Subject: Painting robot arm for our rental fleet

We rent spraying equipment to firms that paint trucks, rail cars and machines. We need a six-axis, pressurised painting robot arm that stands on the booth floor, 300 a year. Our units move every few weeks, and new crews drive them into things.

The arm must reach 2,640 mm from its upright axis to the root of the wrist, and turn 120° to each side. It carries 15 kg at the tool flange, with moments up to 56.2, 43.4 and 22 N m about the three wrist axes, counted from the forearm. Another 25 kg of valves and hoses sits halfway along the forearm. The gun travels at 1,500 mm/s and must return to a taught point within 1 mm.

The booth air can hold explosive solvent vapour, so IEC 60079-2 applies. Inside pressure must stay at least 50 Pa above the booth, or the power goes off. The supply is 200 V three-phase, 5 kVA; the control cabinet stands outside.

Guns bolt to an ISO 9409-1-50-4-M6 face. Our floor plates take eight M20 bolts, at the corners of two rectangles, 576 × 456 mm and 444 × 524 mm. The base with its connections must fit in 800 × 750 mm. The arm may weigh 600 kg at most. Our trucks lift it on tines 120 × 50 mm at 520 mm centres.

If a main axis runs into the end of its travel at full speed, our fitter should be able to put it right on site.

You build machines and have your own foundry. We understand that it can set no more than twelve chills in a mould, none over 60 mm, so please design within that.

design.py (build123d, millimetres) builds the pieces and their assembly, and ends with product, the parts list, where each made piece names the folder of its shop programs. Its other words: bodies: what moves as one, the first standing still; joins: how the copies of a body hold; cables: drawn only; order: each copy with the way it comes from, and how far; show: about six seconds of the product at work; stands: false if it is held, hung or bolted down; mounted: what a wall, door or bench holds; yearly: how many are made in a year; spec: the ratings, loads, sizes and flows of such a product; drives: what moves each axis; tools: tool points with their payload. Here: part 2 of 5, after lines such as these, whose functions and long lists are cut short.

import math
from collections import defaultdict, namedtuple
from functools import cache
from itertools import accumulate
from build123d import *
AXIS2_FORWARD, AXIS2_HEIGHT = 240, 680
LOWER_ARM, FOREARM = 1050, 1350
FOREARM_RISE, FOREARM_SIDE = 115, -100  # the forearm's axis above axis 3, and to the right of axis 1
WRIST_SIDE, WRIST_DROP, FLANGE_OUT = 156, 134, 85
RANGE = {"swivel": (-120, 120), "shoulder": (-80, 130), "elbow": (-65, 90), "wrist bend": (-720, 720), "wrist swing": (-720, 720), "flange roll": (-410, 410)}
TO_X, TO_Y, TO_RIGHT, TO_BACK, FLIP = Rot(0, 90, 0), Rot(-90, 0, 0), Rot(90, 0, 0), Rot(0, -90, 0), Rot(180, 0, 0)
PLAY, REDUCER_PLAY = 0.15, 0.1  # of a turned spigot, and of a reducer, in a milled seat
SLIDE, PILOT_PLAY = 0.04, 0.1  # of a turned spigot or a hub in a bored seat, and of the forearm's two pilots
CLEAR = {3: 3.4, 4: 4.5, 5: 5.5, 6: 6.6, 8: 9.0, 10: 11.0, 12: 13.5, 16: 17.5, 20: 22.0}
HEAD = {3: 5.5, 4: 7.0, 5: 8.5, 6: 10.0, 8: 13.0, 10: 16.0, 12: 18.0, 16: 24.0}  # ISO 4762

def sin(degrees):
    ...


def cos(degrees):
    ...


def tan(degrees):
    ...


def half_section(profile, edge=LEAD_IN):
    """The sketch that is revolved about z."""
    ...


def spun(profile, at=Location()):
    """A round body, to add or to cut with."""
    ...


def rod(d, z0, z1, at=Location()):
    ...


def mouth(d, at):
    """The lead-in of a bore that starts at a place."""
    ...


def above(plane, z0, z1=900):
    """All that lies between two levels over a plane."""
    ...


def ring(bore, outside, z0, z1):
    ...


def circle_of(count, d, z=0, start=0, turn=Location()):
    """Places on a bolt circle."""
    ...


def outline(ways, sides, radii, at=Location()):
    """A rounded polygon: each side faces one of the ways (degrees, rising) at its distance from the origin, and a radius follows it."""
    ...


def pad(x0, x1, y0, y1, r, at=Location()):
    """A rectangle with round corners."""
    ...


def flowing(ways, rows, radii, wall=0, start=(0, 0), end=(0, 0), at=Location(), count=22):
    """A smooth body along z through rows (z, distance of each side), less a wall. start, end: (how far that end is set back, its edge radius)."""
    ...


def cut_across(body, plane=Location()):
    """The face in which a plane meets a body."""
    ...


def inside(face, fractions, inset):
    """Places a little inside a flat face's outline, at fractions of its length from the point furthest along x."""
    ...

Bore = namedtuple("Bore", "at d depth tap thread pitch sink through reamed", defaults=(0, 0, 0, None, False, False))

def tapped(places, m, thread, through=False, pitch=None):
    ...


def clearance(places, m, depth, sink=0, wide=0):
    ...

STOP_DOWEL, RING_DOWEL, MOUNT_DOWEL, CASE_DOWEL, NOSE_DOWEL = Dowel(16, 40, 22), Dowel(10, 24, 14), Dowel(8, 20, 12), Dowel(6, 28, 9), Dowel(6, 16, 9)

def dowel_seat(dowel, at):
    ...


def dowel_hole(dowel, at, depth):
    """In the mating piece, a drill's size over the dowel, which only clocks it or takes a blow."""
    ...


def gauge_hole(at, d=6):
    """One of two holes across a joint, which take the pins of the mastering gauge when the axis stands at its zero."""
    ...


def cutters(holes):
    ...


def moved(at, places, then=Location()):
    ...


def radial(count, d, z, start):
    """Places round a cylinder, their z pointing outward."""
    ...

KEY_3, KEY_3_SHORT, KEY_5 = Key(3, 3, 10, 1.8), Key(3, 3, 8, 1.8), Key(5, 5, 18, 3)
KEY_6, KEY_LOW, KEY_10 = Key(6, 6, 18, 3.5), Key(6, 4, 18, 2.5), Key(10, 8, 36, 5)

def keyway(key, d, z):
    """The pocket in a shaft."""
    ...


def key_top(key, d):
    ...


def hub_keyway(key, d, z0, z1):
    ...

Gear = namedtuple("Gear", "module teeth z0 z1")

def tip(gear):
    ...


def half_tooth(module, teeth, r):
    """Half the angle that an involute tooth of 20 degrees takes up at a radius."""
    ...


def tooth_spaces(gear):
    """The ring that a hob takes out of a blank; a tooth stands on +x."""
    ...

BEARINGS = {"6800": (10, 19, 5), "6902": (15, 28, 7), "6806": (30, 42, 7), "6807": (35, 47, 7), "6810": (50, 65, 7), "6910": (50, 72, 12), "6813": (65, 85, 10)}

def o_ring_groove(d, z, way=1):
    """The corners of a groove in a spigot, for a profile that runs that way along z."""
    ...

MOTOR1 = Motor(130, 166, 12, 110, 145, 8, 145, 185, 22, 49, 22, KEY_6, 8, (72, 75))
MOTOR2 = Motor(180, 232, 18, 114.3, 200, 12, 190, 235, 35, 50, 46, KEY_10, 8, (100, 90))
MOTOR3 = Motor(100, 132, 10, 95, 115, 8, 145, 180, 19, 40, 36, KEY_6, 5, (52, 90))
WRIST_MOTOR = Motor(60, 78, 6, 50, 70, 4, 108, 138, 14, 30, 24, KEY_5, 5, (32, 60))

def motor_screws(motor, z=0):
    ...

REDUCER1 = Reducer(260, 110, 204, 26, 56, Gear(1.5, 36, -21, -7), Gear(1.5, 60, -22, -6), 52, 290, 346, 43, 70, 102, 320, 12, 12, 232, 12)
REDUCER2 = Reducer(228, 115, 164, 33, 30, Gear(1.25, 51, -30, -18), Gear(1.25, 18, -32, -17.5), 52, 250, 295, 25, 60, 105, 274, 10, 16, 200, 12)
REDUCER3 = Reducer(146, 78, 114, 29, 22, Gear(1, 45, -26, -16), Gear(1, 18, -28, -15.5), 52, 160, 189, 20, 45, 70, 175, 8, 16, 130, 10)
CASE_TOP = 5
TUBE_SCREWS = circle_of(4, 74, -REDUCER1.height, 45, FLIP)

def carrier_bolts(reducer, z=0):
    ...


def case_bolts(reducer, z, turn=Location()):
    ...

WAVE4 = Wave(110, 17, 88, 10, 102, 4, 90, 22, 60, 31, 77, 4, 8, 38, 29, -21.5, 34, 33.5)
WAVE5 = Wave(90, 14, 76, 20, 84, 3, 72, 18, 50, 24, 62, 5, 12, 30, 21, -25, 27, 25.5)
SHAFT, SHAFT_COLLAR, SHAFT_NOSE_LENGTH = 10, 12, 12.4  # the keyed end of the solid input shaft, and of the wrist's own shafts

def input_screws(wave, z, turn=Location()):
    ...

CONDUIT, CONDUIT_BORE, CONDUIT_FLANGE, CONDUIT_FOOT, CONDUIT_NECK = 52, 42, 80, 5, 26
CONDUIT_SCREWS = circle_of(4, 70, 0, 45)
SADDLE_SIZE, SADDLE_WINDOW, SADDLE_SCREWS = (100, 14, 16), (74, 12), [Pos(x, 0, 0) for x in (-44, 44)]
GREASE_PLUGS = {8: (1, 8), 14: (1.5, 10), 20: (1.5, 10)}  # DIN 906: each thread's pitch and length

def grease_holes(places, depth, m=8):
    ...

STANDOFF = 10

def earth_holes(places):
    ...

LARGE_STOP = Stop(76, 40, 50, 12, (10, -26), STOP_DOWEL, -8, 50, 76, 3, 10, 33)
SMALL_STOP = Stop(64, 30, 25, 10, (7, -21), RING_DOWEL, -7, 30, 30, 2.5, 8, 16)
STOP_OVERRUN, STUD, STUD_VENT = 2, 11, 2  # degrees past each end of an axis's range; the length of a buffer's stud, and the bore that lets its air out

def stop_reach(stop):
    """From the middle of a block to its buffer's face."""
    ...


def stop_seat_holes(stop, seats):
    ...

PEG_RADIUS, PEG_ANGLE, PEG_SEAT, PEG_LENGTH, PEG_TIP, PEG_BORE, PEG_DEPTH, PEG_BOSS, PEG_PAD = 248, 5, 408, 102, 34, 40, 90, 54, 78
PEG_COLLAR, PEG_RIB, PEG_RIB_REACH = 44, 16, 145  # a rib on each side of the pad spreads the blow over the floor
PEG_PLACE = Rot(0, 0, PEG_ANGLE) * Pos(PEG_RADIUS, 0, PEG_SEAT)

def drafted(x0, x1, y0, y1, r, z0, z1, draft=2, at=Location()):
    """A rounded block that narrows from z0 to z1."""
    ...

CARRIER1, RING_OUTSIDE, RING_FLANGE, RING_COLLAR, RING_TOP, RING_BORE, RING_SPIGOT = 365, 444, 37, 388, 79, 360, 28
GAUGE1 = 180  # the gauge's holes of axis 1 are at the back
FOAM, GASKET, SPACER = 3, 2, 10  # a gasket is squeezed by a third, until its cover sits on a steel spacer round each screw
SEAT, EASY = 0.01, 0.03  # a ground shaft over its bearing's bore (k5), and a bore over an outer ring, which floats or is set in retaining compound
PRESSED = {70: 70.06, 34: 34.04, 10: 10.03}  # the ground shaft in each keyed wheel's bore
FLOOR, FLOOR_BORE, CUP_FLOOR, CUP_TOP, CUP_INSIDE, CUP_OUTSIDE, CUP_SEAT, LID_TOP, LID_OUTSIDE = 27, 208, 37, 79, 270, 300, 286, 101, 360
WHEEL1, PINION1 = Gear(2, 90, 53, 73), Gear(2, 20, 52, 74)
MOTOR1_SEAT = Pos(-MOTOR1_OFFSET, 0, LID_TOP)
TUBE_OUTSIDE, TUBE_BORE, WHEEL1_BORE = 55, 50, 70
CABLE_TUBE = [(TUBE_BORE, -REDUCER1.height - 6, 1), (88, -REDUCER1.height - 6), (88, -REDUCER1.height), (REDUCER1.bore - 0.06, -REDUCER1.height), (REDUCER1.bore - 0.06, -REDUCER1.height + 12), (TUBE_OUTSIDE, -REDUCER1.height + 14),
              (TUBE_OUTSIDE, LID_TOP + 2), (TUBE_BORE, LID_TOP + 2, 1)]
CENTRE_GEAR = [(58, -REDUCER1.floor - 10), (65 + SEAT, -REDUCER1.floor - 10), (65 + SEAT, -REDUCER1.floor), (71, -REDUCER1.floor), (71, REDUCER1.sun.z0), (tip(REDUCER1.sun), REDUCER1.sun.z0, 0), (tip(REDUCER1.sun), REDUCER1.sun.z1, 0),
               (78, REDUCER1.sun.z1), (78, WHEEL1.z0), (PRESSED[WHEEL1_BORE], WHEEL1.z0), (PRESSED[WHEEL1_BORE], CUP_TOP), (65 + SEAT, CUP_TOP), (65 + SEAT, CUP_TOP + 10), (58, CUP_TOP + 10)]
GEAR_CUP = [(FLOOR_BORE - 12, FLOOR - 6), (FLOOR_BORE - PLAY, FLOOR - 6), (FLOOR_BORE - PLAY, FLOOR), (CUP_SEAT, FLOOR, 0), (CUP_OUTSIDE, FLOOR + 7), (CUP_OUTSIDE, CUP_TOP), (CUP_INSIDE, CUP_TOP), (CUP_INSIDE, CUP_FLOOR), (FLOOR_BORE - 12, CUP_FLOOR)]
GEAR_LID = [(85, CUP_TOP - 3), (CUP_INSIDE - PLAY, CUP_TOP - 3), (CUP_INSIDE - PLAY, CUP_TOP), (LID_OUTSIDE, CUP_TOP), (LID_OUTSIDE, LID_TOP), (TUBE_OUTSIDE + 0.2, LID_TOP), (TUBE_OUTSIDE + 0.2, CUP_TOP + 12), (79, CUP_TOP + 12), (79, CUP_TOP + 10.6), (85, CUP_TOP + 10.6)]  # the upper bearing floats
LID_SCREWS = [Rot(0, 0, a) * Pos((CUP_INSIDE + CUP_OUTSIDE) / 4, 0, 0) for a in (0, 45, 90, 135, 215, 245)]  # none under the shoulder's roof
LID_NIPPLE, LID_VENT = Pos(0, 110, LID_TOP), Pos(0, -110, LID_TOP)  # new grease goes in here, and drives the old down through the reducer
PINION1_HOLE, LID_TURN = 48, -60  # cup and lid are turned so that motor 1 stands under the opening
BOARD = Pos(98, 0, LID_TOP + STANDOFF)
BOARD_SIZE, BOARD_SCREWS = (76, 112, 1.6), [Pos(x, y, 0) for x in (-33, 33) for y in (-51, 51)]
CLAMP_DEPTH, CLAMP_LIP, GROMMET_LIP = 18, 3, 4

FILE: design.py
@cache
def make_grommet():
    """It lines the lower mouth of the cable tube."""
    with BuildPart() as grommet:
        revolve(half_section([(44, -GROMMET_LIP, 3), (60, -GROMMET_LIP), (60, 0), (TUBE_BORE + 0.04, 0), (TUBE_BORE + 0.04, 10), (44, 10, 1.5)]), Axis.Z)
    return grommet.part


def blank(gear, bore):
    return [(bore, gear.z0), (tip(gear), gear.z0, 0), (tip(gear), gear.z1, 0), (bore, gear.z1)]


def cable_tube_holes():
    return clearance(moved(Pos(0, 0, -6), TUBE_SCREWS), 5, 6)


@cache
def make_cable_tube():
    with BuildPart() as tube:
        revolve(half_section(CABLE_TUBE), Axis.Z)
        add(cutters(cable_tube_holes()), mode=Mode.SUBTRACT)
    return tube.part


CENTRE_KEY = (KEY_LOW, WHEEL1_BORE, (WHEEL1.z0 + WHEEL1.z1) / 2 + 1)


@cache
def make_centre_gear():
    with BuildPart() as gear:
        revolve(half_section(CENTRE_GEAR), Axis.Z)
        add([tooth_spaces(REDUCER1.sun), keyway(*CENTRE_KEY)], mode=Mode.SUBTRACT)
    return gear.part


@cache
def make_spur_gear(gear, bore, key):
    with BuildPart() as wheel:
        revolve(half_section(blank(gear, bore)), Axis.Z)
        add([tooth_spaces(gear), hub_keyway(key, bore, gear.z0, gear.z1)], mode=Mode.SUBTRACT)
    return wheel.part


def make_swivel_wheel():
    return make_spur_gear(WHEEL1, WHEEL1_BORE, KEY_LOW)


def make_swivel_pinion():
    return make_spur_gear(PINION1, MOTOR1.shaft, MOTOR1.key)


def gear_cup_holes():
    return clearance(moved(Rot(0, 0, -LID_TURN), carrier_bolts(REDUCER1, CUP_FLOOR)), 12, CUP_FLOOR - FLOOR) + tapped(moved(Pos(0, 0, CUP_TOP), LID_SCREWS), 6, 13)


@cache
def make_gear_cup():
    with BuildPart() as cup:
        revolve(half_section(GEAR_CUP), Axis.Z)
        add(cutters(gear_cup_holes()), mode=Mode.SUBTRACT)
    return cup.part


def gear_lid_holes():
    return (clearance(moved(Pos(0, 0, LID_TOP), LID_SCREWS), 6, LID_TOP - CUP_TOP, 8) + tapped(moved(MOTOR1_SEAT, motor_screws(MOTOR1)), MOTOR1.screw, 15)
            + tapped(moved(BOARD * Pos(0, 0, -STANDOFF), BOARD_SCREWS), 3, 8) + tapped([LID_NIPPLE], 6, LID_TOP - CUP_TOP + 3, True) + grease_holes([LID_VENT], LID_TOP - CUP_TOP + 4))


@cache
def make_gear_lid():
    with BuildPart() as lid:
        revolve(half_section(GEAR_LID), Axis.Z)
        add([rod(MOTOR1.pilot, -4, 0, MOTOR1_SEAT), rod(PINION1_HOLE, -30, 0, MOTOR1_SEAT), *cutters(gear_lid_holes())], mode=Mode.SUBTRACT)
    return lid.part


@cache
def make_encoder_board():
    with BuildPart() as board:
        with BuildSketch():
            Rectangle(*BOARD_SIZE[:2])
            with Locations(BOARD_SCREWS):
                Circle(1.6, mode=Mode.SUBTRACT)
        extrude(amount=BOARD_SIZE[2])
    return board.part


# ---------------------------------------------------------------- mounts, pinions, grease caps and hub covers of axes 2 and 3; z = 0 is the carrier's face
# outside, skirt, face on the housing, spigot, motor face, seal, bolt circle and screw; hub's face, diameter, web, bore and outer face; the cover's screws; the grease outlet's plug; the grease cap's flange;
# the washers on the carrier's bolts; the angles of the first bolt, the outlet, the gauge's holes, the earth points and the lower arm
Joint = namedtuple("Joint", "reducer motor outside skirt face spigot top seal circle screw hub_face hub web hub_bore hub_end cover_screws port cap washer first outlet gauge earths arm")
CARRIER_WASHER = (10.5, 20, 2)  # ISO 7089, 300 HV, where the mount is of aluminium
JOINT2 = Joint(REDUCER2, MOTOR2, 344, 20, 20, 260, 60, (250, 280, 15), 318, 10, 22, 318, 83, 294, 157, 8, 14, 6, None, 10, 229, 205, (188, 202), 270)
JOINT3 = Joint(REDUCER3, MOTOR3, 228, 15, 14, 156, 50, (160, 180, 10), 208, 8, 17, 216, 62, 192, 125, 6, 8, 12, CARRIER_WASHER, 25, 253, 280, (195,), 90)
# The joints pass their torque by friction (0.15), on bolts of class 12.9 that are drawn up to 55 kN (M12), 38 kN (M10) and 24 kN (M8), or to 17 kN where an M8 head bears on aluminium.
# Case, carrier and mount then hold 12,500, 9,900 and 10,900 N m on axis 2, whose peak is 7,200; and 5,000, 4,400 and 3,200 N m on axis 3, whose peak is 2,100.
CARRIER2, CARRIER3 = -325, -129  # across the shoulder and the elbow
AXIS2 = Pos(AXIS2_FORWARD, CARRIER2, AXIS2_HEIGHT) * TO_Y
AXIS3 = Pos(0, CARRIER3, -FOREARM_RISE) * TO_Y
HUB2, HUB3 = Pos(0, CARRIER2, 0) * TO_Y, Pos(0, FOREARM_SIDE + CARRIER3, LOWER_ARM) * TO_Y
COVER_RIM, COVER_BOSS, COVER_INSIDE, COVER_SPIGOT, COVER_FLAT = 9, 20, 8, 10, 148  # a hub cover is dished, so that the leads have room to bend
CAP_GAP, CAP_FLOOR, CAP_SADDLE, CAP_NIPPLE, CAP_NOTCH = 3, 4, 53, 58, 18
SOCKET = 10  # where the motor's shaft ends
# The stops of axis 2 stand on two flats of its mount's rim, each so many degrees beyond a tooth on the arm when they meet
STOP2_FLAT, STOP2_TURNS = 166, (43, 43)
STOPS2 = [radial(1, 2 * STOP2_FLAT, 0, a - 90 + way * (STOP_OVERRUN + turn))[0] * Rot(0, 0, -way * 90) for a, way, turn in zip(RANGE["shoulder"], (-1, 1), STOP2_TURNS)]


def mount_profile(j):
    r = j.reducer
    return [(j.motor.pilot, 0), (r.carrier + REDUCER_PLAY, 0), (r.carrier + REDUCER_PLAY, -3), (r.spigot + 6, -3), (r.spigot + 6, -CASE_TOP), (j.seal[1], -CASE_TOP), (j.seal[1], -j.skirt), (j.outside, -j.skirt, 2), (j.outside, j.face, 1),
            (j.spigot - PLAY, j.face), *o_ring_groove(j.spigot - PLAY, j.face + 10), (j.spigot - PLAY, j.top, 1), (j.motor.pilot, j.top)]


def mount_bolts(j, z, turn=FLIP):
    return circle_of(12, j.circle, z, j.first, turn)


def mount_pin(j):
    """On the housing's face, and pointing out of it"""
    return circle_of(1, j.circle, j.face, j.first + 165, FLIP)[0]


def mount_earths(j):
    """Beside the motor, one for each wire"""
    return [circle_of(1, j.spigot - 22, j.top, angle)[0] for angle in j.earths]


def mount_port(j):
    """The grease's outlet, on the motor's side of the reducer, between the bolts near the top"""
    return radial(1, j.outside, j.port / 2 + 3, j.outlet)[0]


def carrier_grip(j):
    return 3 * j.reducer.screw


def mount_holes(j):
    r = j.reducer
    return (clearance(carrier_bolts(r, j.top), r.screw, j.top, j.top - carrier_grip(j), j.washer and j.washer[1] + 1) + tapped(motor_screws(j.motor, j.top), j.motor.screw, 2 * j.motor.screw + 1)
            + clearance(mount_bolts(j, -j.skirt), j.screw, j.skirt + j.face, j.screw + 2) + earth_holes(mount_earths(j)))


def mount_stops(j):
    return STOPS2 if j is JOINT2 else []


def mount_jig_holes(j):
    return (dowel_hole(MOUNT_DOWEL, mount_pin(j) * FLIP, MOUNT_DOWEL.length - MOUNT_DOWEL.sunk + 1) + grease_holes([mount_port(j)], (j.outside - j.motor.pilot) / 2 + 1, j.port)
            + stop_seat_holes(LARGE_STOP, mount_stops(j)) + gauge_hole(radial(1, j.outside, 8 - j.skirt, j.gauge)[0]))


@cache
def make_mount(j):
    with BuildPart() as mount:
        revolve(half_section(mount_profile(j)), Axis.Z)
        add([*(above(at, 0, 10) for at in mount_stops(j)), *cutters(mount_holes(j) + mount_jig_holes(j))], mode=Mode.SUBTRACT)
    return mount.part


def make_shoulder_mount():
    return make_mount(JOINT2)


def make_elbow_mount():
    return make_mount(JOINT3)


def input_pinion_profile(j):
    """A socket for the motor's shaft, a neck in which the hob runs out, and the teeth"""
    m, gear = j.motor, j.reducer.sun
    neck, socket, hole, relief = math.floor(gear.module * (gear.teeth - 2.5)), round(1.55 * m.shaft) + 4, CLEAR[m.tap], math.ceil(2 * key_top(m.key, m.shaft)) + 2
    return [(hole, gear.z0, 0), (tip(gear), gear.z0, 0), (tip(gear), gear.z1, 0), (neck, gear.z1), (neck, SOCKET - 4), (socket, SOCKET - 4), (socket, SOCKET + m.nose), (m.shaft, SOCKET + m.nose), (m.shaft, socket_relief(j) + 4, 0),
            (relief, socket_relief(j) + 4), (relief, socket_relief(j)), (m.shaft, socket_relief(j), 0), (m.shaft, SOCKET), (hole, SOCKET, 0)]


def socket_relief(j):
    """The floor of the groove in which the keyway's chips break off."""
    return SOCKET + j.motor.nose - j.motor.key.length - 8


@cache
def make_input_pinion(j):
    with BuildPart() as pinion:
        revolve(half_section(input_pinion_profile(j)), Axis.Z)
        add([tooth_spaces(j.reducer.sun), hub_keyway(j.motor.key, j.motor.shaft, socket_relief(j) + 2, SOCKET + j.motor.nose)], mode=Mode.SUBTRACT)
    return pinion.part


def make_shoulder_pinion():
    return make_input_pinion(JOINT2)


def make_elbow_pinion():
    return make_input_pinion(JOINT3)


def cap_wall(j):
    """Its diameter, inside the heads of the case's bolts."""
    return j.reducer.case_circle - HEAD[j.reducer.case_screw] - 2


def cap_face(j):
    """On the cap's outside: z points at the hub cover, and y along the arm."""
    return Pos(0, 0, -j.reducer.height - CAP_GAP - CAP_FLOOR) * Rot(0, 0, j.arm + 90) * FLIP


def grease_cap_profile(j):
    """It turns with the arm, and shuts the carrier off from the leads; its steel flange spreads the load of the case's bolts over the casting"""
    r = j.reducer
    floor, flange, skirt = -r.height - CAP_GAP, -j.web - j.cap, r.spigot + 2 * PLAY
    return [(0, floor), (r.carrier + 4, floor), (r.carrier + 4, -r.end - 1), (skirt, -r.end - 1), (skirt, -j.web), (j.hub_bore - 2, -j.web), (j.hub_bore - 2, flange), (cap_wall(j), flange),
            (cap_wall(j), floor - CAP_FLOOR, 2), (0, floor - CAP_FLOOR)]


def cap_saddle(j):
    return cap_face(j) * Pos(0, CAP_SADDLE, 0)


def cap_nipple(j, z=0):
    """The grease's inlet, away from the leads; the gun reaches it through a plug in the hub cover."""
    return cap_face(j) * Pos(0, -CAP_NIPPLE, z)


def arm_earths(j):
    """Between the case's bolts on each side of the leads, with x pointing outward."""
    return [circle_of(1, j.reducer.case_circle, -j.web, j.arm + side * 360 / j.reducer.case_count, FLIP)[0] for side in (-1, 1) if j is JOINT2]


def grease_cap_holes(j):
    return (clearance(case_bolts(j.reducer, -j.web - j.cap, FLIP), j.reducer.case_screw, j.cap) + tapped([cap_nipple(j)], 6, CAP_FLOOR, True)
            + tapped(moved(cap_saddle(j), SADDLE_SCREWS), 4, CAP_FLOOR, True) + [Bore(at * Pos(2, 0, j.cap), CAP_NOTCH, j.cap, through=True) for at in arm_earths(j)])


@cache
def make_grease_cap(j):
    with BuildPart() as cap:
        revolve(half_section(grease_cap_profile(j)), Axis.Z)
        add(cutters(grease_cap_holes(j)), mode=Mode.SUBTRACT)
    return cap.part


def hub_cover_profile(j):
    """z = 0 lies on the hub's outer face, and points away from it."""
    spigot = j.hub_bore - PLAY
    return [(CONDUIT_BORE, COVER_INSIDE), (COVER_FLAT - 4, COVER_INSIDE), (spigot - 16, 2), (spigot - 16, -COVER_SPIGOT), (spigot, -COVER_SPIGOT, 1), *o_ring_groove(spigot, -COVER_SPIGOT / 2 + 0.5), (spigot, 0), (j.hub, 0),
            (j.hub, COVER_RIM, 2), (j.hub_bore - 4, COVER_RIM), (COVER_FLAT, COVER_BOSS), (CONDUIT_BORE, COVER_BOSS)]


def hub_cover_port(j):
    return hub_end(j).inverse() * cap_nipple(j, cap_room(j) + COVER_BOSS - COVER_INSIDE)


def cap_room(j):
    """From the grease cap to the hub cover."""
    return j.hub_end + COVER_INSIDE + cap_face(j).position.Z


def hub_cover_screws(j, z=0):
    return circle_of(j.cover_screws, (j.hub + j.hub_bore) / 2, z, 180 / j.cover_screws + 90)


def hub_cover_holes(j):
    return (clearance(hub_cover_screws(j, COVER_RIM), 4, COVER_RIM) + tapped(moved(Pos(0, 0, COVER_BOSS), CONDUIT_SCREWS), 4, 8.5)
            + tapped([hub_cover_port(j)], 20, COVER_BOSS - COVER_INSIDE, True, GREASE_PLUGS[20][0]))


@cache
def make_hub_cover(j):
    with BuildPart() as cover:
        revolve(half_section(hub_cover_profile(j)), Axis.Z)
        add(cutters(hub_cover_holes(j)), mode=Mode.SUBTRACT)
    return cover.part


def make_shoulder_hub_cover():
    return make_hub_cover(JOINT2)


def make_elbow_hub_cover():
    return make_hub_cover(JOINT3)


def hub_end(j):
    return Pos(0, 0, -j.hub_end) * FLIP


# ---------------------------------------------------------------- shoulder
SHOULDER_WAYS, SHOULDER_RADII = (0, 90, 115, 180, 270), (152, 100, 90, 58, 125)
SHOULDER_ROWS = [  # to the right; then front, top, sloping back, rear, bottom
    (-266, 388, 826, 672, 42, -428),
    (-180, 404, 836, 690, 148, -424),
    (-90, 411, 842, 706, 214, -421),
    (0, 416, 846, 714, 234, -418),
    (90, 412, 843, 708, 214, -422),
    (180, 407, 840, 697, 152, -432),
    (262, 398, 836, 684, 78, -458),
]
SHOULDER_WALL, SHOULDER_EDGE, SHOULDER_OPENING, COVER_INSET, COVER_WALL, RIM, COVER_FLANGE = 16, 58, 32, 18, 6, 19, 9
SHOULDER_SEAM = Pos(0, 0, 662) * Rot(-38, 0, 0)
SKIRT, SKIRT_D, NECK, SEAL1 = 338, 350, 378, (290, 320, 15)
NECK_OUTSIDE = [(0, SKIRT), (SKIRT_D, SKIRT), (SKIRT_D, NECK), (382, NECK + 2), (386, 394), (410, 418), (418, 446), (416, 478), (0, 478)]
NECK_ROOM = [(0, CARRIER1 + FLOOR), (CUP_SEAT + 2, CARRIER1 + FLOOR), (CUP_SEAT + 10, CARRIER1 + FLOOR - 4), (336, CARRIER1 + FLOOR - 4), (354, 402), (378, 426), (384, 446), (382, 470), (0, 470)]
NECK_BORES = [(0, SKIRT), (SEAL1[1], SKIRT), (SEAL1[1], SKIRT + SEAL1[2] + 1), (SEAL1[0] + 8, SKIRT + SEAL1[2] + 1), (SEAL1[0] + 8, CARRIER1 - 3), (REDUCER1.carrier + REDUCER_PLAY, CARRIER1 - 3), (REDUCER1.carrier + REDUCER_PLAY, CARRIER1),
              (FLOOR_BORE, CARRIER1), (FLOOR_BORE, CARRIER1 + FLOOR + 1), (0, CARRIER1 + FLOOR + 1)]
FACE2 = AXIS2 * Pos(0, 0, JOINT2.face) * FLIP  # its x forward, y up and z to the right
CONDUIT2 = Pos(10, -268, 510) * TO_RIGHT
COVER_BLANKS = [Pos(x, -SHOULDER_ROWS[0][0] - COVER_INSET, 738) * TO_Y for x in (128, 220)]  # two screws in the cover's side, which shut the holes for its lifting handle


def shoulder_skin(wall=0, at=Location()):
    return flowing(SHOULDER_WAYS, SHOULDER_ROWS, SHOULDER_RADII, wall, (wall, SHOULDER_EDGE - wall), (wall, max(34 - wall, 16)), at * TO_RIGHT, 30)


@cache
def shoulder_seam(wall=0):
    return cut_across(shoulder_skin(wall, SHOULDER_SEAM.inverse()))


@cache
def shoulder_cover_screws():
    return inside(shoulder_seam(), [(k + 0.5) / 14 for k in range(14)], 10)


def boss(d, depth, at, draft=3):
    """A round pad whose face is the place's z = 0."""
    return spun([(0, 0), (d, 0), (d + 2 * depth * tan(draft), -depth), (0, -depth)], at)


@cache
def shoulder_body():
    with BuildPart() as body:
        add(shoulder_skin())
        add([spun(NECK_OUTSIDE), boss(JOINT2.outside, 58, FACE2, 1.5), boss(CONDUIT_FLANGE + 6, 36, CONDUIT2), boss(PEG_BOSS, 34, PEG_PLACE * FLIP)])
    return body.part


def peg_ribs():
    corners = [(-PEG_RIB_REACH, 0), (PEG_RIB_REACH, 0), (PEG_RIB_REACH, 24), (PEG_PAD / 3, PEG_DEPTH - 4), (-PEG_PAD / 3, PEG_DEPTH - 4), (-PEG_RIB_REACH, 24)]
    return Pos(PEG_PLACE.position) * Solid.extrude(Face(Wire.make_polygon([(-PEG_RIB / 2, y, z) for y, z in corners])), (PEG_RIB, 0, 0))


@cache
def shoulder_room():
    with BuildPart() as room:
        add(shoulder_skin(SHOULDER_WALL) & above(SHOULDER_SEAM, -900, -RIM))
        add(shoulder_skin(SHOULDER_OPENING) & above(SHOULDER_SEAM, -RIM - 10, 0))
        add([spun(NECK_ROOM), rod(JOINT2.spigot + 24, -28, -75, FACE2)])
        add([boss(PEG_PAD, PEG_DEPTH, PEG_PLACE * Pos(0, 0, PEG_DEPTH), 5), peg_ribs()], mode=Mode.SUBTRACT)
    return room.part


def shoulder_holes():
    return (clearance(carrier_bolts(REDUCER1, CARRIER1 + FLOOR), 12, FLOOR) + tapped(moved(AXIS2, mount_bolts(JOINT2, JOINT2.face)), JOINT2.screw, 20)
            + tapped(moved(CONDUIT2, CONDUIT_SCREWS), 4, 9) + tapped(moved(SHOULDER_SEAM, shoulder_cover_screws()), 6, 12)
            + dowel_seat(MOUNT_DOWEL, AXIS2 * mount_pin(JOINT2)) + gauge_hole(radial(1, NECK_OUTSIDE[4][0], NECK + 9, GAUGE1)[0]))


@cache
def make_shoulder_housing():
    with BuildPart() as housing:
        add(shoulder_body())
        add(above(SHOULDER_SEAM, 0), mode=Mode.SUBTRACT)
        add(shoulder_room(), mode=Mode.SUBTRACT)
        add([spun(NECK_BORES), rod(JOINT2.spigot, 0, -40, FACE2), rod(CONDUIT_BORE, 0, -50, CONDUIT2), rod(PEG_BORE, 0, PEG_DEPTH, PEG_PLACE)], mode=Mode.SUBTRACT)
        add([mouth(SEAL1[1], Pos(0, 0, SKIRT) * FLIP), mouth(JOINT2.spigot, FACE2), mouth(PEG_BORE, PEG_PLACE * FLIP), *cutters(shoulder_holes())], mode=Mode.SUBTRACT)
    return housing.part


def on_gasket(seam):
    """Where a cover's own z = 0 lies."""
    return seam * Pos(0, 0, GASKET)


def cover_holes(screws, m):
    return clearance(moved(Pos(0, 0, COVER_FLANGE), screws), m, COVER_FLANGE)


@cache
def shoulder_cover_body():
    with BuildPart() as body:
        extrude(shoulder_seam(), COVER_FLANGE, (0, 0, 1))
        add(shoulder_skin(COVER_INSET, on_gasket(SHOULDER_SEAM).inverse()) & above(Location(), COVER_FLANGE / 2))
    return body.part


def shoulder_cover_room():
    return shoulder_skin(COVER_INSET + COVER_WALL, on_gasket(SHOULDER_SEAM).inverse())


def shoulder_cover_holes():
    return cover_holes(shoulder_cover_screws(), 6) + tapped(moved(on_gasket(SHOULDER_SEAM).inverse(), COVER_BLANKS), 5, COVER_WALL, True)


@cache
def make_shoulder_cover():
    with BuildPart() as cover:
        add(shoulder_cover_body())
        add(shoulder_cover_room(), mode=Mode.SUBTRACT)
        add(cutters(shoulder_cover_holes()), mode=Mode.SUBTRACT)
    return cover.part


@cache
def make_shoulder_gasket():
    with BuildPart() as gasket:
        extrude(Face(shoulder_seam().outer_wire(), [shoulder_seam(SHOULDER_OPENING).outer_wire()]), FOAM, (0, 0, 1))
        add([rod(SPACER, 0, FOAM, at) for at in shoulder_cover_screws()], mode=Mode.SUBTRACT)
    return gasket.part


# ---------------------------------------------------------------- lower arm
ARM_WAYS, ARM_RADII, ARM_WALL = (0, 88, 92, 180, 268, 272), (28, 100, 28, 28, 100, 28), 9
ARM_SECTIONS = [  # along it; then front, rear, inner and outer side
    (40, 138, -122, -376, -478),
    (230, 142, -80, -372, -476),
    (450, 128, -48, -342, -452),
    (700, 118, -40, -302, -406),
    (900, 106, -42, -268, -357),
    (1030, 92, -54, -256, -343),
]
ARM_ROWS = [(z, front, inner, inner, -rear, -outer, -outer) for z, front, rear, inner, outer in ARM_SECTIONS]
HUBS = ((JOINT2, HUB2), (JOINT3, HUB3))
STOP3_RADIUS, STOP3_TURNS = 131, (48, 31)  # as for axis 2, on the elbow housing's side


def crowned(rim, at, z0, z1):
    """An outline on a place, drawn up to a ridge at z1 that lies in the arm's parting."""
    roofs = [above(at * Pos(0, 0, z1) * Rot(0, 2 * side, 0), 0, 20) for side in (1, -1)]
    return Solid.extrude(Face(at * Pos(0, 0, z0) * rim), Plane(at).z_dir * (z1 - z0)) - roofs


def stop_tooth(stop, turns, inner, outer):
    """A tooth that points along y, with each flank square to the buffer that it meets; turns: on its -x and its +x side."""
    return outline((-turns[1], 88, 92, 180 + turns[0], 268, 272), (-stop_reach(stop), outer, outer, -stop_reach(stop), -inner, -inner), (4, 20, 4, 3, 20, 4))


@cache
def arm_body():
    with BuildPart() as body:
        add(flowing(ARM_WAYS, ARM_ROWS, ARM_RADII, count=16))
        add([rod(j.hub, -j.hub_face, -j.hub_end, at) for j, at in HUBS])
        upward = HUB2 * Rot(0, 0, 180)  # the teeth that strike the stops, and a pad that ties the larger one to its hub
        add(crowned(outline((10, 88, 92, 160, 268, 272), (117, 250, 250, 162, -100, -100), (8, 100, 20, 8, 100, 8)), upward, -80, -28))
        add(crowned(stop_tooth(LARGE_STOP, STOP2_TURNS, 187, 243), upward, -34, 18))
        add(crowned(stop_tooth(SMALL_STOP, STOP3_TURNS[::-1], 118, 159), HUB3, -56, 11))
    return body.part


def arm_hollow():
    return flowing(ARM_WAYS, ARM_ROWS, ARM_RADII, ARM_WALL, (60, 0), (40, 0), count=16)


@cache
def arm_room():
    with BuildPart() as room:
        add(arm_hollow())
        add([rod(j.hub + 2, 0, -j.web, at) for j, at in HUBS] + [rod(j.hub + 2, 14 - j.hub_end, -j.hub_end, at) for j, at in HUBS], mode=Mode.SUBTRACT)
        add([spun(hub_bores(j), at) for j, at in HUBS])
    return room.part


def hub_bores(j):
    r = j.reducer
    return [(0, -j.hub_face), (r.flange + 3, -j.hub_face), (r.flange + 3, -r.back), (r.spigot + REDUCER_PLAY, -r.back), (r.spigot + REDUCER_PLAY, -j.web), (j.hub_bore, -j.web), (j.hub_bore, -j.hub_end), (0, -j.hub_end)]


def arm_holes():
    holes = earth_holes(moved(HUB2, arm_earths(JOINT2)))
    for j, at in HUBS:
        holes += clearance(moved(at, case_bolts(j.reducer, -j.web, FLIP)), j.reducer.case_screw, j.web - j.reducer.back) + tapped(moved(at * hub_end(j), hub_cover_screws(j)), 4, 9)
        holes += gauge_hole(at * radial(1, j.hub, -j.hub_face - 8, j.gauge)[0])
    return holes


@cache
def make_lower_arm():
    with BuildPart() as arm:
        add(arm_body())
        add(arm_room(), mode=Mode.SUBTRACT)
        add([mouth(j.hub_bore, at * hub_end(j)) for j, at in HUBS] + cutters(arm_holes()), mode=Mode.SUBTRACT)
    return arm.part


# ---------------------------------------------------------------- elbow
ELBOW_WAYS, ELBOW_RADII, ELBOW_COVER_RADII = (0, 90, 180, 270, 305), (22, 30, 50, 60, 24), (14, 22, 36, 45, 14)
ELBOW_FRONT, ELBOW_RIGHT = 150, -CARRIER3 - JOINT3.face
ELBOW_ROWS = [(-225, 142, 80, 140, 218, 167), (-110, 145, 93, 144, 222, 170), (0, 148, 105, 148, 226, 174), (ELBOW_RIGHT, 145, 101, 145, 223, 171)]  # to the right; then front, top, rear, bottom, chin
ELBOW_COVER_ROWS = [(-206, 102, 56, 114, 196, 134), (-160, 119, 59, 118, 198, 146), (-100, 125, 62, 122, 201, 150), (50, 129, 68, 131, 207, 155)]
ELBOW_WALL, ELBOW_SIDE_WALL, ELBOW_OPENING, ELBOW_RIM, ELBOW_COVER_WALL = 9, 14, 20, 18, 5
ELBOW_LIP, ELBOW_BOSS = 5, 26  # inside, the rim is cored out to a lip for the gasket, and keeps its depth in a boss at each screw
SEAM_YAW, SEAM_ROLL, SEAM_BAND = 30, 7, 4  # a band stands proud along the seam
ELBOW_SEAM = Location(Plane((ELBOW_FRONT, 178, 0), (cos(SEAM_YAW), sin(SEAM_YAW), 0), (-sin(SEAM_YAW) * cos(SEAM_ROLL), cos(SEAM_YAW) * cos(SEAM_ROLL), -sin(SEAM_ROLL))))
FACE3 = AXIS3 * Pos(0, 0, JOINT3.face) * FLIP
STOPS3 = [FACE3 * Rot(0, 0, -90 - a + way * (STOP_OVERRUN + turn)) * Pos(STOP3_RADIUS, 0, 0) * Rot(0, 0, -way * 90) for a, way, turn in zip(RANGE["elbow"], (1, -1), STOP3_TURNS)]
STOP3_PAD = 32  # deep
CONDUIT3 = Pos(-88, -ELBOW_RIGHT, 44) * TO_RIGHT
CASE_BORE, CONE_OUTSIDE, FRONT_BOSS, MOUNT3_DEPTH = 166, 204, 26, 27
MOUNT3_BORE = JOINT3.top - JOINT3.face + 2
CONE_CIRCLE = 183
CONE_BOLTS, CONE_PIN = circle_of(8, CONE_CIRCLE, 0, 22.5), circle_of(1, CONE_CIRCLE)[0]  # the pin lines up housing, gear case and cone
FRONT = Pos(ELBOW_FRONT, 0, 0) * TO_X


def elbow_skin(wall=0, at=Location()):
    return flowing(ELBOW_WAYS, ELBOW_ROWS, ELBOW_RADII, wall, (0, 0), (max(wall, ELBOW_SIDE_WALL) if wall else 0, 14), at * TO_RIGHT, 30)


def elbow_cover_skin(wall=0):
    return flowing(ELBOW_WAYS, ELBOW_COVER_ROWS, ELBOW_COVER_RADII, wall, (wall, 14 - wall), (0, 0), on_gasket(ELBOW_SEAM).inverse() * TO_RIGHT, 34)


@cache
def elbow_seam(wall=0):
    return cut_across(elbow_skin(wall, ELBOW_SEAM.inverse()))


@cache
def elbow_cover_screws():
    return inside(elbow_seam(), (0.02, 0.11, 0.19, 0.33, 0.42, 0.52, 0.62, 0.72, 0.82, 0.92), 10)


def stop_pad(at, z0, z1, less=0):
    """Under a stop block."""
    return drafted(less - 35, 27 - less, less - 15, 15 - less, 12, z0, z1, 2, at)

@cache
def elbow_body():
    with BuildPart() as body:
        add(elbow_skin())
        add(elbow_skin(-SEAM_BAND) & above(ELBOW_SEAM, -ELBOW_RIM))
        add([boss(JOINT3.outside, MOUNT3_DEPTH + 8, FACE3, 1.5), rod(CONE_OUTSIDE, -FRONT_BOSS, 0, FRONT), *(stop_pad(at, -STOP3_PAD, 0) for at in STOPS3)])
    return body.part


@cache
def elbow_room():
    with BuildPart() as room:
        add(elbow_skin(ELBOW_WALL) & above(ELBOW_SEAM, -900, -ELBOW_LIP))
        add([boss(ELBOW_BOSS, ELBOW_RIM, at) for at in moved(ELBOW_SEAM, elbow_cover_screws(), Pos(0, 0, -ELBOW_RIM) * FLIP)], mode=Mode.SUBTRACT)
        add(elbow_skin(ELBOW_OPENING) & above(ELBOW_SEAM, -ELBOW_RIM - 10, 0))
        add([rod(JOINT3.outside - 2, 0, -MOUNT3_DEPTH + 2, FACE3), rod(CONE_OUTSIDE + 2, -FRONT_BOSS, 0, FRONT), *(stop_pad(at, 1 - STOP3_PAD, 0, 0.5) for at in STOPS3)], mode=Mode.SUBTRACT)
    return room.part


def elbow_holes():
    return (tapped(moved(AXIS3, mount_bolts(JOINT3, JOINT3.face)), JOINT3.screw, 18) + stop_seat_holes(SMALL_STOP, STOPS3) + tapped(moved(CONDUIT3, CONDUIT_SCREWS), 4, 9)
            + tapped(moved(FRONT, CONE_BOLTS), 8, 19) + tapped(moved(ELBOW_SEAM, elbow_cover_screws()), 5, 11)
            + dowel_seat(MOUNT_DOWEL, AXIS3 * mount_pin(JOINT3)) + dowel_hole(CASE_DOWEL, FRONT * CONE_PIN, CASE_DOWEL.sunk + 1))


@cache
def make_elbow_housing():
    with BuildPart() as housing:
        add(elbow_body())
        add(above(ELBOW_SEAM, 0), mode=Mode.SUBTRACT)
        add(elbow_room(), mode=Mode.SUBTRACT)
        add([rod(JOINT3.spigot, 0, -MOUNT3_BORE, FACE3), rod(CASE_BORE, -FRONT_BOSS - 1, 0, FRONT), rod(CONDUIT_BORE, 0, -ELBOW_SIDE_WALL - 2, CONDUIT3)], mode=Mode.SUBTRACT)
        add([mouth(JOINT3.spigot, FACE3), mouth(CASE_BORE, FRONT), *cutters(elbow_holes())], mode=Mode.SUBTRACT)
    return housing.part


@cache
def elbow_cover_body():
    with BuildPart() as body:
        extrude(elbow_seam(-SEAM_BAND), COVER_FLANGE, (0, 0, 1))
        add(elbow_cover_skin() & above(Location(), COVER_FLANGE / 2))
    return body.part


@cache
def make_elbow_cover():
    with BuildPart() as cover:
        add(elbow_cover_body())
        add(elbow_cover_skin(ELBOW_COVER_WALL), mode=Mode.SUBTRACT)
        add(cutters(cover_holes(elbow_cover_screws(), 5)), mode=Mode.SUBTRACT)
    return cover.part


@cache
def make_elbow_gasket():
    with BuildPart() as gasket:
        extrude(Face(elbow_seam(-SEAM_BAND).outer_wire(), [elbow_seam(ELBOW_OPENING).outer_wire()]), FOAM, (0, 0, 1))
        add([rod(SPACER, 0, FOAM, at) for at in elbow_cover_screws()], mode=Mode.SUBTRACT)
    return gasket.part


# ---------------------------------------------------------------- spur stage of the wrist drive; z runs along the forearm from axis 3
# The wheels shrink toward the back, so each motor's pinion passes the wheels behind its own; for service, each motor comes out through the elbow's cover.
CASE_BACK, CASE_FLOOR, CASE_FRONT, CASE_INSIDE, CONE_BACK = 104, 116, 160, 148, 157
WHEELS, SPUR_TEETH = {4: Gear(1, 58, 140, 148), 5: Gear(1, 53, 129, 137), 6: Gear(1, 48, 118, 126)}, 95  # the teeth of wheel and pinion together
PINIONS = {axis: Gear(wheel.module, SPUR_TEETH - wheel.teeth, wheel.z0 - 1, wheel.z1 + 1) for axis, wheel in WHEELS.items()}
PINION_RADIUS = WHEELS[4].module * SPUR_TEETH / 2
PINION_ANGLES = {4: 180, 5: 300, 6: 60}
MOTOR_SEATS = {axis: Rot(0, 0, angle) * Pos(PINION_RADIUS, 0, CASE_BACK) * FLIP for axis, angle in PINION_ANGLES.items()}
PINION_START, PINION_END, PINION_HUB, PINION_SINK = CASE_BACK + WRIST_MOTOR.reach - WRIST_MOTOR.nose, CASE_BACK + WRIST_MOTOR.reach + 0.2, 26, 20
CASE_SCREWS, CASE_SINK = circle_of(2, CONE_CIRCLE, 0, 90, FLIP), 4.5  # they keep the case on the cone until the eight bolts go through both
CASE_PORTS = [circle_of(1, 124, CASE_BACK, angle, FLIP)[0] for angle in (0, 120)]  # grease
GEAR_CASE = [(0, CASE_BACK), (CASE_BORE - PLAY, CASE_BACK, 1), *o_ring_groove(CASE_BORE - PLAY, ELBOW_FRONT - 10), (CASE_BORE - PLAY, ELBOW_FRONT), (CONE_OUTSIDE, ELBOW_FRONT), (CONE_OUTSIDE, CASE_FRONT), (CASE_INSIDE, CASE_FRONT),
             (CASE_INSIDE, CASE_FLOOR), (0, CASE_FLOOR)]


def gear_case_holes():
    return (clearance(moved(Pos(0, 0, CASE_FRONT), CONE_BOLTS), 8, CASE_FRONT - ELBOW_FRONT) + tapped([at * p for at in MOTOR_SEATS.values() for p in motor_screws(WRIST_MOTOR)], WRIST_MOTOR.screw, 7.5)
            + [Bore(Pos(0, 0, CASE_FRONT) * CONE_PIN, CASE_DOWEL.d, CASE_FRONT - ELBOW_FRONT, through=True, reamed=True)] + grease_holes(CASE_PORTS, CASE_FLOOR - CASE_BACK + 1)
            + clearance(moved(Pos(0, 0, ELBOW_FRONT), CASE_SCREWS), 4, CASE_FRONT - ELBOW_FRONT, CASE_SINK))


@cache
def make_gear_case():
    """Its floor is shut but for the motors' pilots: the purged room ends here."""
    with BuildPart() as case:
        revolve(half_section(GEAR_CASE), Axis.Z)
        add([rod(WRIST_MOTOR.pilot, 0, CASE_BACK - CASE_FLOOR, at) for at in MOTOR_SEATS.values()] + cutters(gear_case_holes()), mode=Mode.SUBTRACT)
    return case.part


def gear_tips(gear):
    """The tips of a gear that slides into mesh, with a lead-in on both sides."""
    return [(tip(gear), gear.z0), (tip(gear), gear.z1)]


def wrist_pinion_profile(axis):
    gear, bore = PINIONS[axis], WRIST_MOTOR.shaft
    d = PINION_SINK if gear.z1 > PINION_END else PINION_HUB
    return [(bore, PINION_START), (PINION_HUB, PINION_START), (PINION_HUB, gear.z0), *gear_tips(gear), (d, gear.z1), (d, PINION_END), (bore, PINION_END)]


@cache
def make_wrist_pinion(axis):
    with BuildPart() as pinion:
        revolve(half_section(wrist_pinion_profile(axis)), Axis.Z)
        add([tooth_spaces(PINIONS[axis]), hub_keyway(WRIST_MOTOR.key, WRIST_MOTOR.shaft, PINION_START, PINION_END)], mode=Mode.SUBTRACT)
    return pinion.part


# ---------------------------------------------------------------- forearm
# Cone and nose are finished on the lathe, and bonded to the tube with structural epoxy in a fixture that holds their seats in line; the glue line takes up the tube's bow.
TUBE_D, TUBE_WALL, CONE_END, CONE_COLLAR, CONE_SEAT, CONE_BEARING, CONE_SINK = 104, 8, 272, 114, 173, 165, 196
CONE_LAP, NOSE_LAP, LAP_GAP = 80, 70, 0.4  # how far the tube stands in the cone, and the nose in the tube
SPIGOT, CONE_SOCKET, CONE_PILOT, CONE_BORE = TUBE_D - 2 * TUBE_WALL - LAP_GAP, TUBE_D + LAP_GAP, CASE_INSIDE - PILOT_PLAY, BEARINGS["6810"][1] + EASY
CONE_FLOOR = CONE_END - CONE_LAP - 1
CONE = [(CONE_BORE, CONE_BACK), (CONE_PILOT, CONE_BACK), (CONE_PILOT, CASE_FRONT), (CONE_OUTSIDE, CASE_FRONT), (CONE_OUTSIDE, 175), (202, 179), (190, 184), (176, 198), (118, 252), (CONE_COLLAR, 258), (CONE_COLLAR, CONE_END, 2),
        (CONE_SOCKET, CONE_END), (CONE_SOCKET, CONE_FLOOR), (76, CONE_FLOOR), (CONE_BORE, CONE_FLOOR - 10)]
SHIM = 0.5  # as drawn; each shim in the wrist is picked from 0.1 to 0.9
ROOT_BEARING, ROOT_BACK, NOSE_FLANGE, NOSE_END = 44, 72, 84, 96  # back from the wrist root
ROOT_HALF, ROOT_FRONT, ROOT_FAR, ROOT_SIDE, ROOT_CORNER = 58, 60, 54, 46, 14  # the box round the wrist root: up and down, forward, right, left
ROOT_BORE, NOSE_BORE, NOSE_TIP = BEARINGS["6910"][1], 66, ROOT_BEARING + BEARINGS["6910"][2] + SHIM  # the tip clamps the bearing between its two shims
NOSE_BLANK = 160
NOSE = [(NOSE_BORE, NOSE_TIP), (ROOT_BORE - PILOT_PLAY, NOSE_TIP), (ROOT_BORE - PILOT_PLAY, ROOT_BACK), (NOSE_BLANK, ROOT_BACK, 0), (NOSE_BLANK, NOSE_FLANGE, 0), (TUBE_D, NOSE_FLANGE), (TUBE_D, NOSE_END), (SPIGOT, NOSE_END),
        (SPIGOT, NOSE_END + NOSE_LAP), (NOSE_BORE + 8, NOSE_END + NOSE_LAP), (NOSE_BORE, NOSE_END + 16)]
NOSE_PAD = (-ROOT_HALF, ROOT_HALF, -ROOT_FAR, ROOT_FAR, ROOT_CORNER)
NOSE_SCREWS, NOSE_PIN = [Pos(x, y, 0) for x in (-49, 49) for y in (-36, 36)], Pos(49, 0, 0)
TUBE_PORT = radial(1, TUBE_D, 846, 70)[0]  # for the leak test
# Two spring pins on the right of each lap set its length and secure it, and carry the wrist's static charge across the glue
LAP_PIN, LAP_PIN_ANGLES = (3, 5, 12), (240, 300)  # ISO 8752: bore, diameter, length
CONE_PINS = [radial(1, CONE_COLLAR, CONE_END - 9, angle)[0] for angle in LAP_PIN_ANGLES]
NOSE_PINS = [radial(1, TUBE_D, FOREARM - NOSE_END - NOSE_LAP / 2, angle)[0] for angle in LAP_PIN_ANGLES]
NOSE_PLACE = Pos(0, 0, FOREARM) * Rot(0, 180, 0)


def lap_holes(pins, outside, wall):
    """Through one of the two walls that the pins cross."""
    return [Bore(at * Pos(0, 0, outside / 2 - math.hypot(at.position.X, at.position.Y)), LAP_PIN[1], wall + 1, through=True) for at in pins]


def cone_holes():
    return (clearance(moved(Pos(0, 0, CONE_SINK + 10), CONE_BOLTS), 8, CONE_SINK + 10 - CASE_FRONT, CONE_SINK + 10 - CONE_SEAT)
            + dowel_hole(CASE_DOWEL, Pos(0, 0, CASE_FRONT) * CONE_PIN * FLIP, CASE_DOWEL.sunk + 1) + tapped(moved(Pos(0, 0, CASE_FRONT), CASE_SCREWS), 4, 9)
            + lap_holes(CONE_PINS, CONE_COLLAR, (CONE_COLLAR - CONE_SOCKET) / 2))


@cache
def make_forearm_cone():
    with BuildPart() as cone:
        revolve(half_section(CONE), Axis.Z)
        add(cutters(cone_holes()), mode=Mode.SUBTRACT)
    return cone.part


def prism(sides, z0, z1):
    return Solid.extrude(Face(pad(*sides, Pos(0, 0, z0))), (0, 0, z1 - z0))


def nose_holes():
    return (clearance(moved(Pos(0, 0, ROOT_BACK), NOSE_SCREWS, FLIP), 6, NOSE_FLANGE - ROOT_BACK) + dowel_hole(NOSE_DOWEL, Pos(0, 0, ROOT_BACK) * NOSE_PIN * FLIP, NOSE_DOWEL.length - NOSE_DOWEL.sunk + 1)
            + lap_holes(moved(NOSE_PLACE.inverse(), NOSE_PINS), SPIGOT, (SPIGOT - NOSE_BORE) / 2))


@cache
def make_forearm_nose():
    with BuildPart() as nose:
        revolve(half_section(NOSE), Axis.Z)
        add(prism(NOSE_PAD, 0, 2 * NOSE_END), mode=Mode.INTERSECT)
        add(cutters(nose_holes()), mode=Mode.SUBTRACT)
    return nose.part


# Tubes: outside, wall, and where each starts and ends along the forearm.
Tube = namedtuple("Tube", "d wall start end")
FOREARM_TUBE = Tube(TUBE_D, TUBE_WALL, CONE_END - CONE_LAP, FOREARM - NOSE_END)
# The three drive tubes lie one inside another, and run at 0.64 (outer) to 0.98 (inner) times the motors' speed
# They are of carbon fibre, and balanced to G 6.3 with their ends. The inner one whirls at 7,400 rpm and runs to 5,270; the middle one whirls at 9,600 and runs to 4,670.
DRIVE_TUBES = {4: Tube(48, 1.5, 174, FOREARM - 58), 5: Tube(38, 1.5, 153, FOREARM - 36), 6: Tube(31, 1.5, 187, FOREARM - 69)}
BOND, BOND_GAP = 30, 0.2  # each finished end is bonded in cold, in a fixture that holds its bearing seat and sets the length


def forearm_tube_holes():
    return tapped([TUBE_PORT], 8, TUBE_WALL + 0.5, True, GREASE_PLUGS[8][0]) + lap_holes(CONE_PINS + NOSE_PINS, TUBE_D, TUBE_WALL)


@cache
def make_tube(tube):
    with BuildPart() as part:
        with BuildSketch(Plane.XY.offset(tube.start)):
            Circle(tube.d / 2)
            Circle(tube.d / 2 - tube.wall, mode=Mode.SUBTRACT)
        extrude(amount=tube.end - tube.start)
        if tube is FOREARM_TUBE:
            add(cutters(forearm_tube_holes()), mode=Mode.SUBTRACT)
    return part.part


def tube_spigot(axis, bore, front=False, bush=0):
    """The corners of the spigot that goes into a drive tube's rear or front end, or into the bore of a bush there, from 1 outside the tube round to its own bore."""
    tube = DRIVE_TUBES[axis]
    d, z = (bush or tube.d - 2 * tube.wall) - BOND_GAP, FOREARM - tube.end if front else tube.start
    return [(d, z - 1), (d, z + BOND), (bore, z + BOND)]


def journal(name):
    return BEARINGS[name][0] + SEAT


def housing_bore(name):
    return BEARINGS[name][1] + EASY


# Each tube is located at its mitre; its rear bearing floats in the next tube's end. The middle tube passes the outer one's bore; the inner one is laid in the middle one before that gets its rear stub.
FLOAT, TUBE4_HUB, OUTER_BORE, MIDDLE_BORE = 1.5, 54, 40, 27
REAR_BEARINGS = {4: ("6810", CONE_BEARING), 5: ("6807", WHEELS[4].z0), 6: ("6902", WHEELS[5].z0)}
REAR_SEATS = {axis: z + BEARINGS[name][2] for axis, (name, z) in REAR_BEARINGS.items()}
WHEEL_BORES, WHEEL_HUBS = {5: 34, 6: 10}, {5: (WHEELS[5].z0 - 2, WHEELS[5].z1), 6: (WHEELS[6].z0, WHEELS[5].z0)}
STUB_SEAT = housing_bore("6902") + 0.02  # the wheel, pressed on over it, closes it by that much
WHEEL_BLANKS = {
    4: [(housing_bore("6807"), WHEELS[4].z0), *gear_tips(WHEELS[4]), (TUBE4_HUB, WHEELS[4].z1), (TUBE4_HUB, CONE_BEARING), (journal("6810"), CONE_BEARING), (journal("6810"), DRIVE_TUBES[4].start - 1), *tube_spigot(4, OUTER_BORE),
        (OUTER_BORE, REAR_SEATS[5] + FLOAT), (housing_bore("6807"), REAR_SEATS[5] + FLOAT)],
    5: [(WHEEL_BORES[5], WHEEL_HUBS[5][0]), (44, WHEEL_HUBS[5][0]), (44, WHEELS[5].z0), *gear_tips(WHEELS[5]), (WHEEL_BORES[5], WHEELS[5].z1)],
    6: [(WHEEL_BORES[6], WHEELS[6].z0), *gear_tips(WHEELS[6]), (18, WHEELS[6].z1), (18, WHEEL_HUBS[6][1]), (WHEEL_BORES[6], WHEEL_HUBS[6][1])],
}
STUBS = {
    5: [(STUB_SEAT, WHEEL_HUBS[5][0]), *((PRESSED[WHEEL_BORES[5]], z) for z in WHEEL_HUBS[5]), (journal("6807"), WHEELS[5].z1), (journal("6807"), REAR_SEATS[5]), (38, REAR_SEATS[5]), (38, DRIVE_TUBES[5].start - 1),
        *tube_spigot(5, MIDDLE_BORE), (MIDDLE_BORE, REAR_SEATS[6] + FLOAT), (STUB_SEAT, REAR_SEATS[6] + FLOAT)],
    6: [(0, WHEELS[6].z0), *((PRESSED[WHEEL_BORES[6]], z) for z in WHEEL_HUBS[6]), (journal("6902"), WHEELS[5].z0), (journal("6902"), REAR_SEATS[6]), (18, REAR_SEATS[6]), (18, DRIVE_TUBES[6].start - 1), *tube_spigot(6, 0)],
}


def stub_key(axis):
    return KEY_3_SHORT, WHEEL_BORES[axis], sum(WHEEL_HUBS[axis]) / 2


@cache
def make_wrist_wheel(axis):
    """The outer wheel is its tube's rear end itself; the others are keyed and pressed on a stub."""
    with BuildPart() as wheel:
        revolve(half_section(WHEEL_BLANKS[axis]), Axis.Z)
        add(tooth_spaces(WHEELS[axis]), mode=Mode.SUBTRACT)
        if axis in STUBS:
            add(hub_keyway(KEY_3_SHORT, WHEEL_BORES[axis], *WHEEL_HUBS[axis]), mode=Mode.SUBTRACT)
    return wheel.part


@cache
def make_stub(axis):
    with BuildPart() as stub:
        revolve(half_section(STUBS[axis]), Axis.Z)
        add(keyway(*stub_key(axis)), mode=Mode.SUBTRACT)
    return stub.part


# ---------------------------------------------------------------- mitre gears; the apex is the origin, and a tooth space lies on +x
# All of them run ahead of the wrist's reducers, with a fiftieth of the joints' torque; a fiftieth of their play reaches the tool.
# Their teeth are cut in steel that is already hard, so that no quench warps them, and each pair is lapped together.
# Each gear has its own shim, behind its hub or its bearing, by which the pair's cones are brought to one apex and its backlash is set, from the outer pair inward.
Mitre = namedtuple("Mitre", "teeth width")
MITRE_MODULE, SMALL, MIDDLE, LARGE = 2, Mitre(16, 6), Mitre(22, 5), Mitre(28, 6)
MITRE_ROOT, MITRE_FILLET = -1.25 * MITRE_MODULE, -0.9 * MITRE_MODULE  # heights over the pitch cone
MITRE_RIM = 0.8  # heel and toe are trimmed, so that each gear passes the next larger one on its way in
SHAFT_END, MITRE_BACK = 15, 28  # along each axis, from the apex; the bearings behind the gears all start at the second, but for the outer tube's
SHAFT_BEARING, SLEEVE_BEARING = (MITRE_BACK + BEARINGS[name][2] for name in ("6800", "6806"))
FACE4, FACE5, FACE6 = 77, 66, 56  # each reducer's flange, from the apex before it


def cone_distance(gear):
    return MITRE_MODULE * gear.teeth / 2 / sin(45)


def mitre_toe(gear):
    return (cone_distance(gear) - gear.width) * sin(45)


def mitre_crown(gear, front, back):
    """The corners of a blank from the diameter where its front cone starts, over the tips, to the diameter where its back cone ends."""
    heel, rise = MITRE_MODULE * gear.teeth / 2, MITRE_MODULE * sin(45)
    toe, spread, outside = mitre_toe(gear), (heel + rise) / (heel - rise), heel + MITRE_RIM
    tips = [(2 * toe, toe), (2 * toe * spread, toe), (2 * outside, outside / spread), (2 * outside, heel - MITRE_RIM)]
    return [(front, 2 * toe - front / 2), *((d, z, 0) for d, z in tips), (back, 2 * heel - back / 2)]


def mitre_flank(gear, height):
    """The point of the +y flank, on the heel, at a height over the pitch cone: the involute of the back cone's spur gear."""
    distance = cone_distance(gear)
    teeth = gear.teeth / cos(45)
    angle = (180 / teeth - half_tooth(MITRE_MODULE, teeth, distance + height)) / cos(45)
    angle *= math.sqrt(max(0, 1 - (min(height - MITRE_FILLET, 0) / (MITRE_ROOT - MITRE_FILLET)) ** 2))
    r = (distance + height) * sin(45)
    return Vector(r * cos(angle), r * sin(angle), (distance - height) * sin(45))


def mitre_heights(fillet, flank):
    """So many heights over the round root, and so many up the flank."""
    return [MITRE_FILLET + (MITRE_ROOT - MITRE_FILLET) * cos(90 * k / fillet) for k in range(fillet)] + [MITRE_FILLET + (-MITRE_ROOT - MITRE_FILLET) * k / flank for k in range(flank + 1)]


def mitre_spaces(gear):
    def section(scale):
        points = [p * (scale * cone_distance(gear) / ((p.X + p.Z) * sin(45))) for p in (mitre_flank(gear, h) for h in mitre_heights(4, 9))]
        mirrored = [Vector(p.X, -p.Y, p.Z) for p in points]
        return Wire([Edge.make_spline(mirrored[:0:-1] + points), Edge.make_line(points[-1], mirrored[-1])])

    space = Solid.make_loft([section(0.9 - gear.width / cone_distance(gear)), section(1.2)], True)
    return [Rot(0, 0, 360 * k / gear.teeth) * space for k in range(gear.teeth)]


MITRE_HUB, MITRE_NECK = MITRE_BACK - SHIM, 12.5
SMALL_MITRE = [(SHAFT, SHAFT_END), *mitre_crown(SMALL, 2 * (2 * mitre_toe(SMALL) - SHAFT_END), 18), (18, MITRE_HUB - 0.5), (MITRE_NECK, MITRE_HUB - 0.5), (MITRE_NECK, MITRE_HUB), (SHAFT, MITRE_HUB)]
SHAFT_KEY = (KEY_3, SHAFT, MITRE_BACK - SHAFT_NOSE_LENGTH / 2)
SHAFT_FLOAT, FACE_SHIM = 1, 0.46  # one bearing of each shaft stands on a ring this thick, and the other floats by as much; the sheet under a screwed-on mitre
SHAFT_SEAT = [(16, SHAFT_BEARING + SHAFT_FLOAT), (housing_bore("6800"), SHAFT_BEARING + SHAFT_FLOAT)]
SLEEVE_SEAT = [(OUTER_BORE, SLEEVE_BEARING + SHIM), (housing_bore("6806"), SLEEVE_BEARING + SHIM)]
MIDDLE_HEAD = [*SHAFT_SEAT, *mitre_crown(MIDDLE, housing_bore("6800"), 32), (journal("6806"), MITRE_BACK), (journal("6806"), SLEEVE_BEARING)]
SLEEVE_BORE, COUPLING_BORE, COUPLING_OUTSIDE, COUPLING_START = 13.5, 20, 26, 58
SLEEVE_MITRE = [*MIDDLE_HEAD, (COUPLING_OUTSIDE, SLEEVE_BEARING), (COUPLING_OUTSIDE, COUPLING_START), (COUPLING_BORE - SLIDE, COUPLING_START), (COUPLING_BORE - SLIDE, WRIST_SIDE / 2 - 1), (SLEEVE_BORE, WRIST_SIDE / 2 - 1),
                (SLEEVE_BORE, SHAFT_SEAT[0][1] + 1), (SHAFT_SEAT[0][0], SHAFT_SEAT[0][1] + 1)]
SLEEVE_KEY = (KEY_3, COUPLING_BORE, COUPLING_START + 10)
COUPLING_ENDS = (COUPLING_START + SHIM, WRIST_SIDE - COUPLING_START - SHIM)
COUPLING = ring(COUPLING_BORE, COUPLING_OUTSIDE, *COUPLING_ENDS)
TUBE5_MITRE = [*MIDDLE_HEAD, *tube_spigot(5, SHAFT_SEAT[0][0], True, BEARINGS["6806"][0])]
TUBE5_BUSH = ring(BEARINGS["6806"][0], tube_spigot(5, 0)[0][0], FOREARM - DRIVE_TUBES[5].end, FOREARM - DRIVE_TUBES[5].end + BOND)  # bonded on once the bearing has passed the spigot
TUBE4_MITRE = [*SLEEVE_SEAT, *mitre_crown(LARGE, housing_bore("6806"), TUBE4_HUB), (TUBE4_HUB, ROOT_BEARING), (journal("6910"), ROOT_BEARING), (journal("6910"), FOREARM - DRIVE_TUBES[4].end - 1), *tube_spigot(4, OUTER_BORE, True)]

# Each hollow input has a mitre screwed to one end and a cap to the other; the next axis's drive runs through it in their two bearings.
InputEnd = namedtuple("InputEnd", "wave gear outside face")
BEND_MITRE, BEND_CAP = InputEnd(WAVE4, LARGE, 50, FACE4 - WAVE4.end), InputEnd(WAVE4, None, 48, WRIST_SIDE - FACE4 + WAVE4.start)
SWING_MITRE, SWING_CAP = InputEnd(WAVE5, MIDDLE, 38, FACE5 + WAVE5.start), InputEnd(WAVE5, None, 36, WRIST_DROP - FACE5 - WAVE5.end)
INPUT_LIP, INPUT_WEB, WEB_BORE, SWING_RECESS = 2.5, 4, 27.5, 31.5


def screw_seat(end):
    """Where the heads of its screws bear."""
    return end.face - INPUT_WEB if end.wave is WAVE4 else MITRE_BACK


def own_face(end):
    """A mitre stands on a shim, and a cap on the input itself."""
    return end.face - FACE_SHIM * bool(end.gear)


def input_end_profile(end):
    pilot, z, face = end.wave.shaft + SLIDE, screw_seat(end), own_face(end)
    if end.wave is WAVE4:
        bore = [(WEB_BORE, face), (WEB_BORE, z), (OUTER_BORE, z), *SLEEVE_SEAT]
        front = mitre_crown(end.gear, bore[-1][0], end.outside) if end.gear else [(bore[-1][0], MITRE_BACK), (end.outside, MITRE_BACK)]
    else:
        bore = [(SHAFT_SEAT[0][0], face), *SHAFT_SEAT, (SHAFT_SEAT[1][0], z)]
        front = [(SWING_RECESS, z), *mitre_crown(end.gear, SWING_RECESS, end.outside)] if end.gear else [(end.outside, z)]
    return [*front, (end.outside, end.face + INPUT_LIP), (pilot, end.face + INPUT_LIP), (pilot, face), *bore]


def input_end_holes(end):
    return clearance(input_screws(end.wave, own_face(end)), 3, own_face(end) - screw_seat(end))
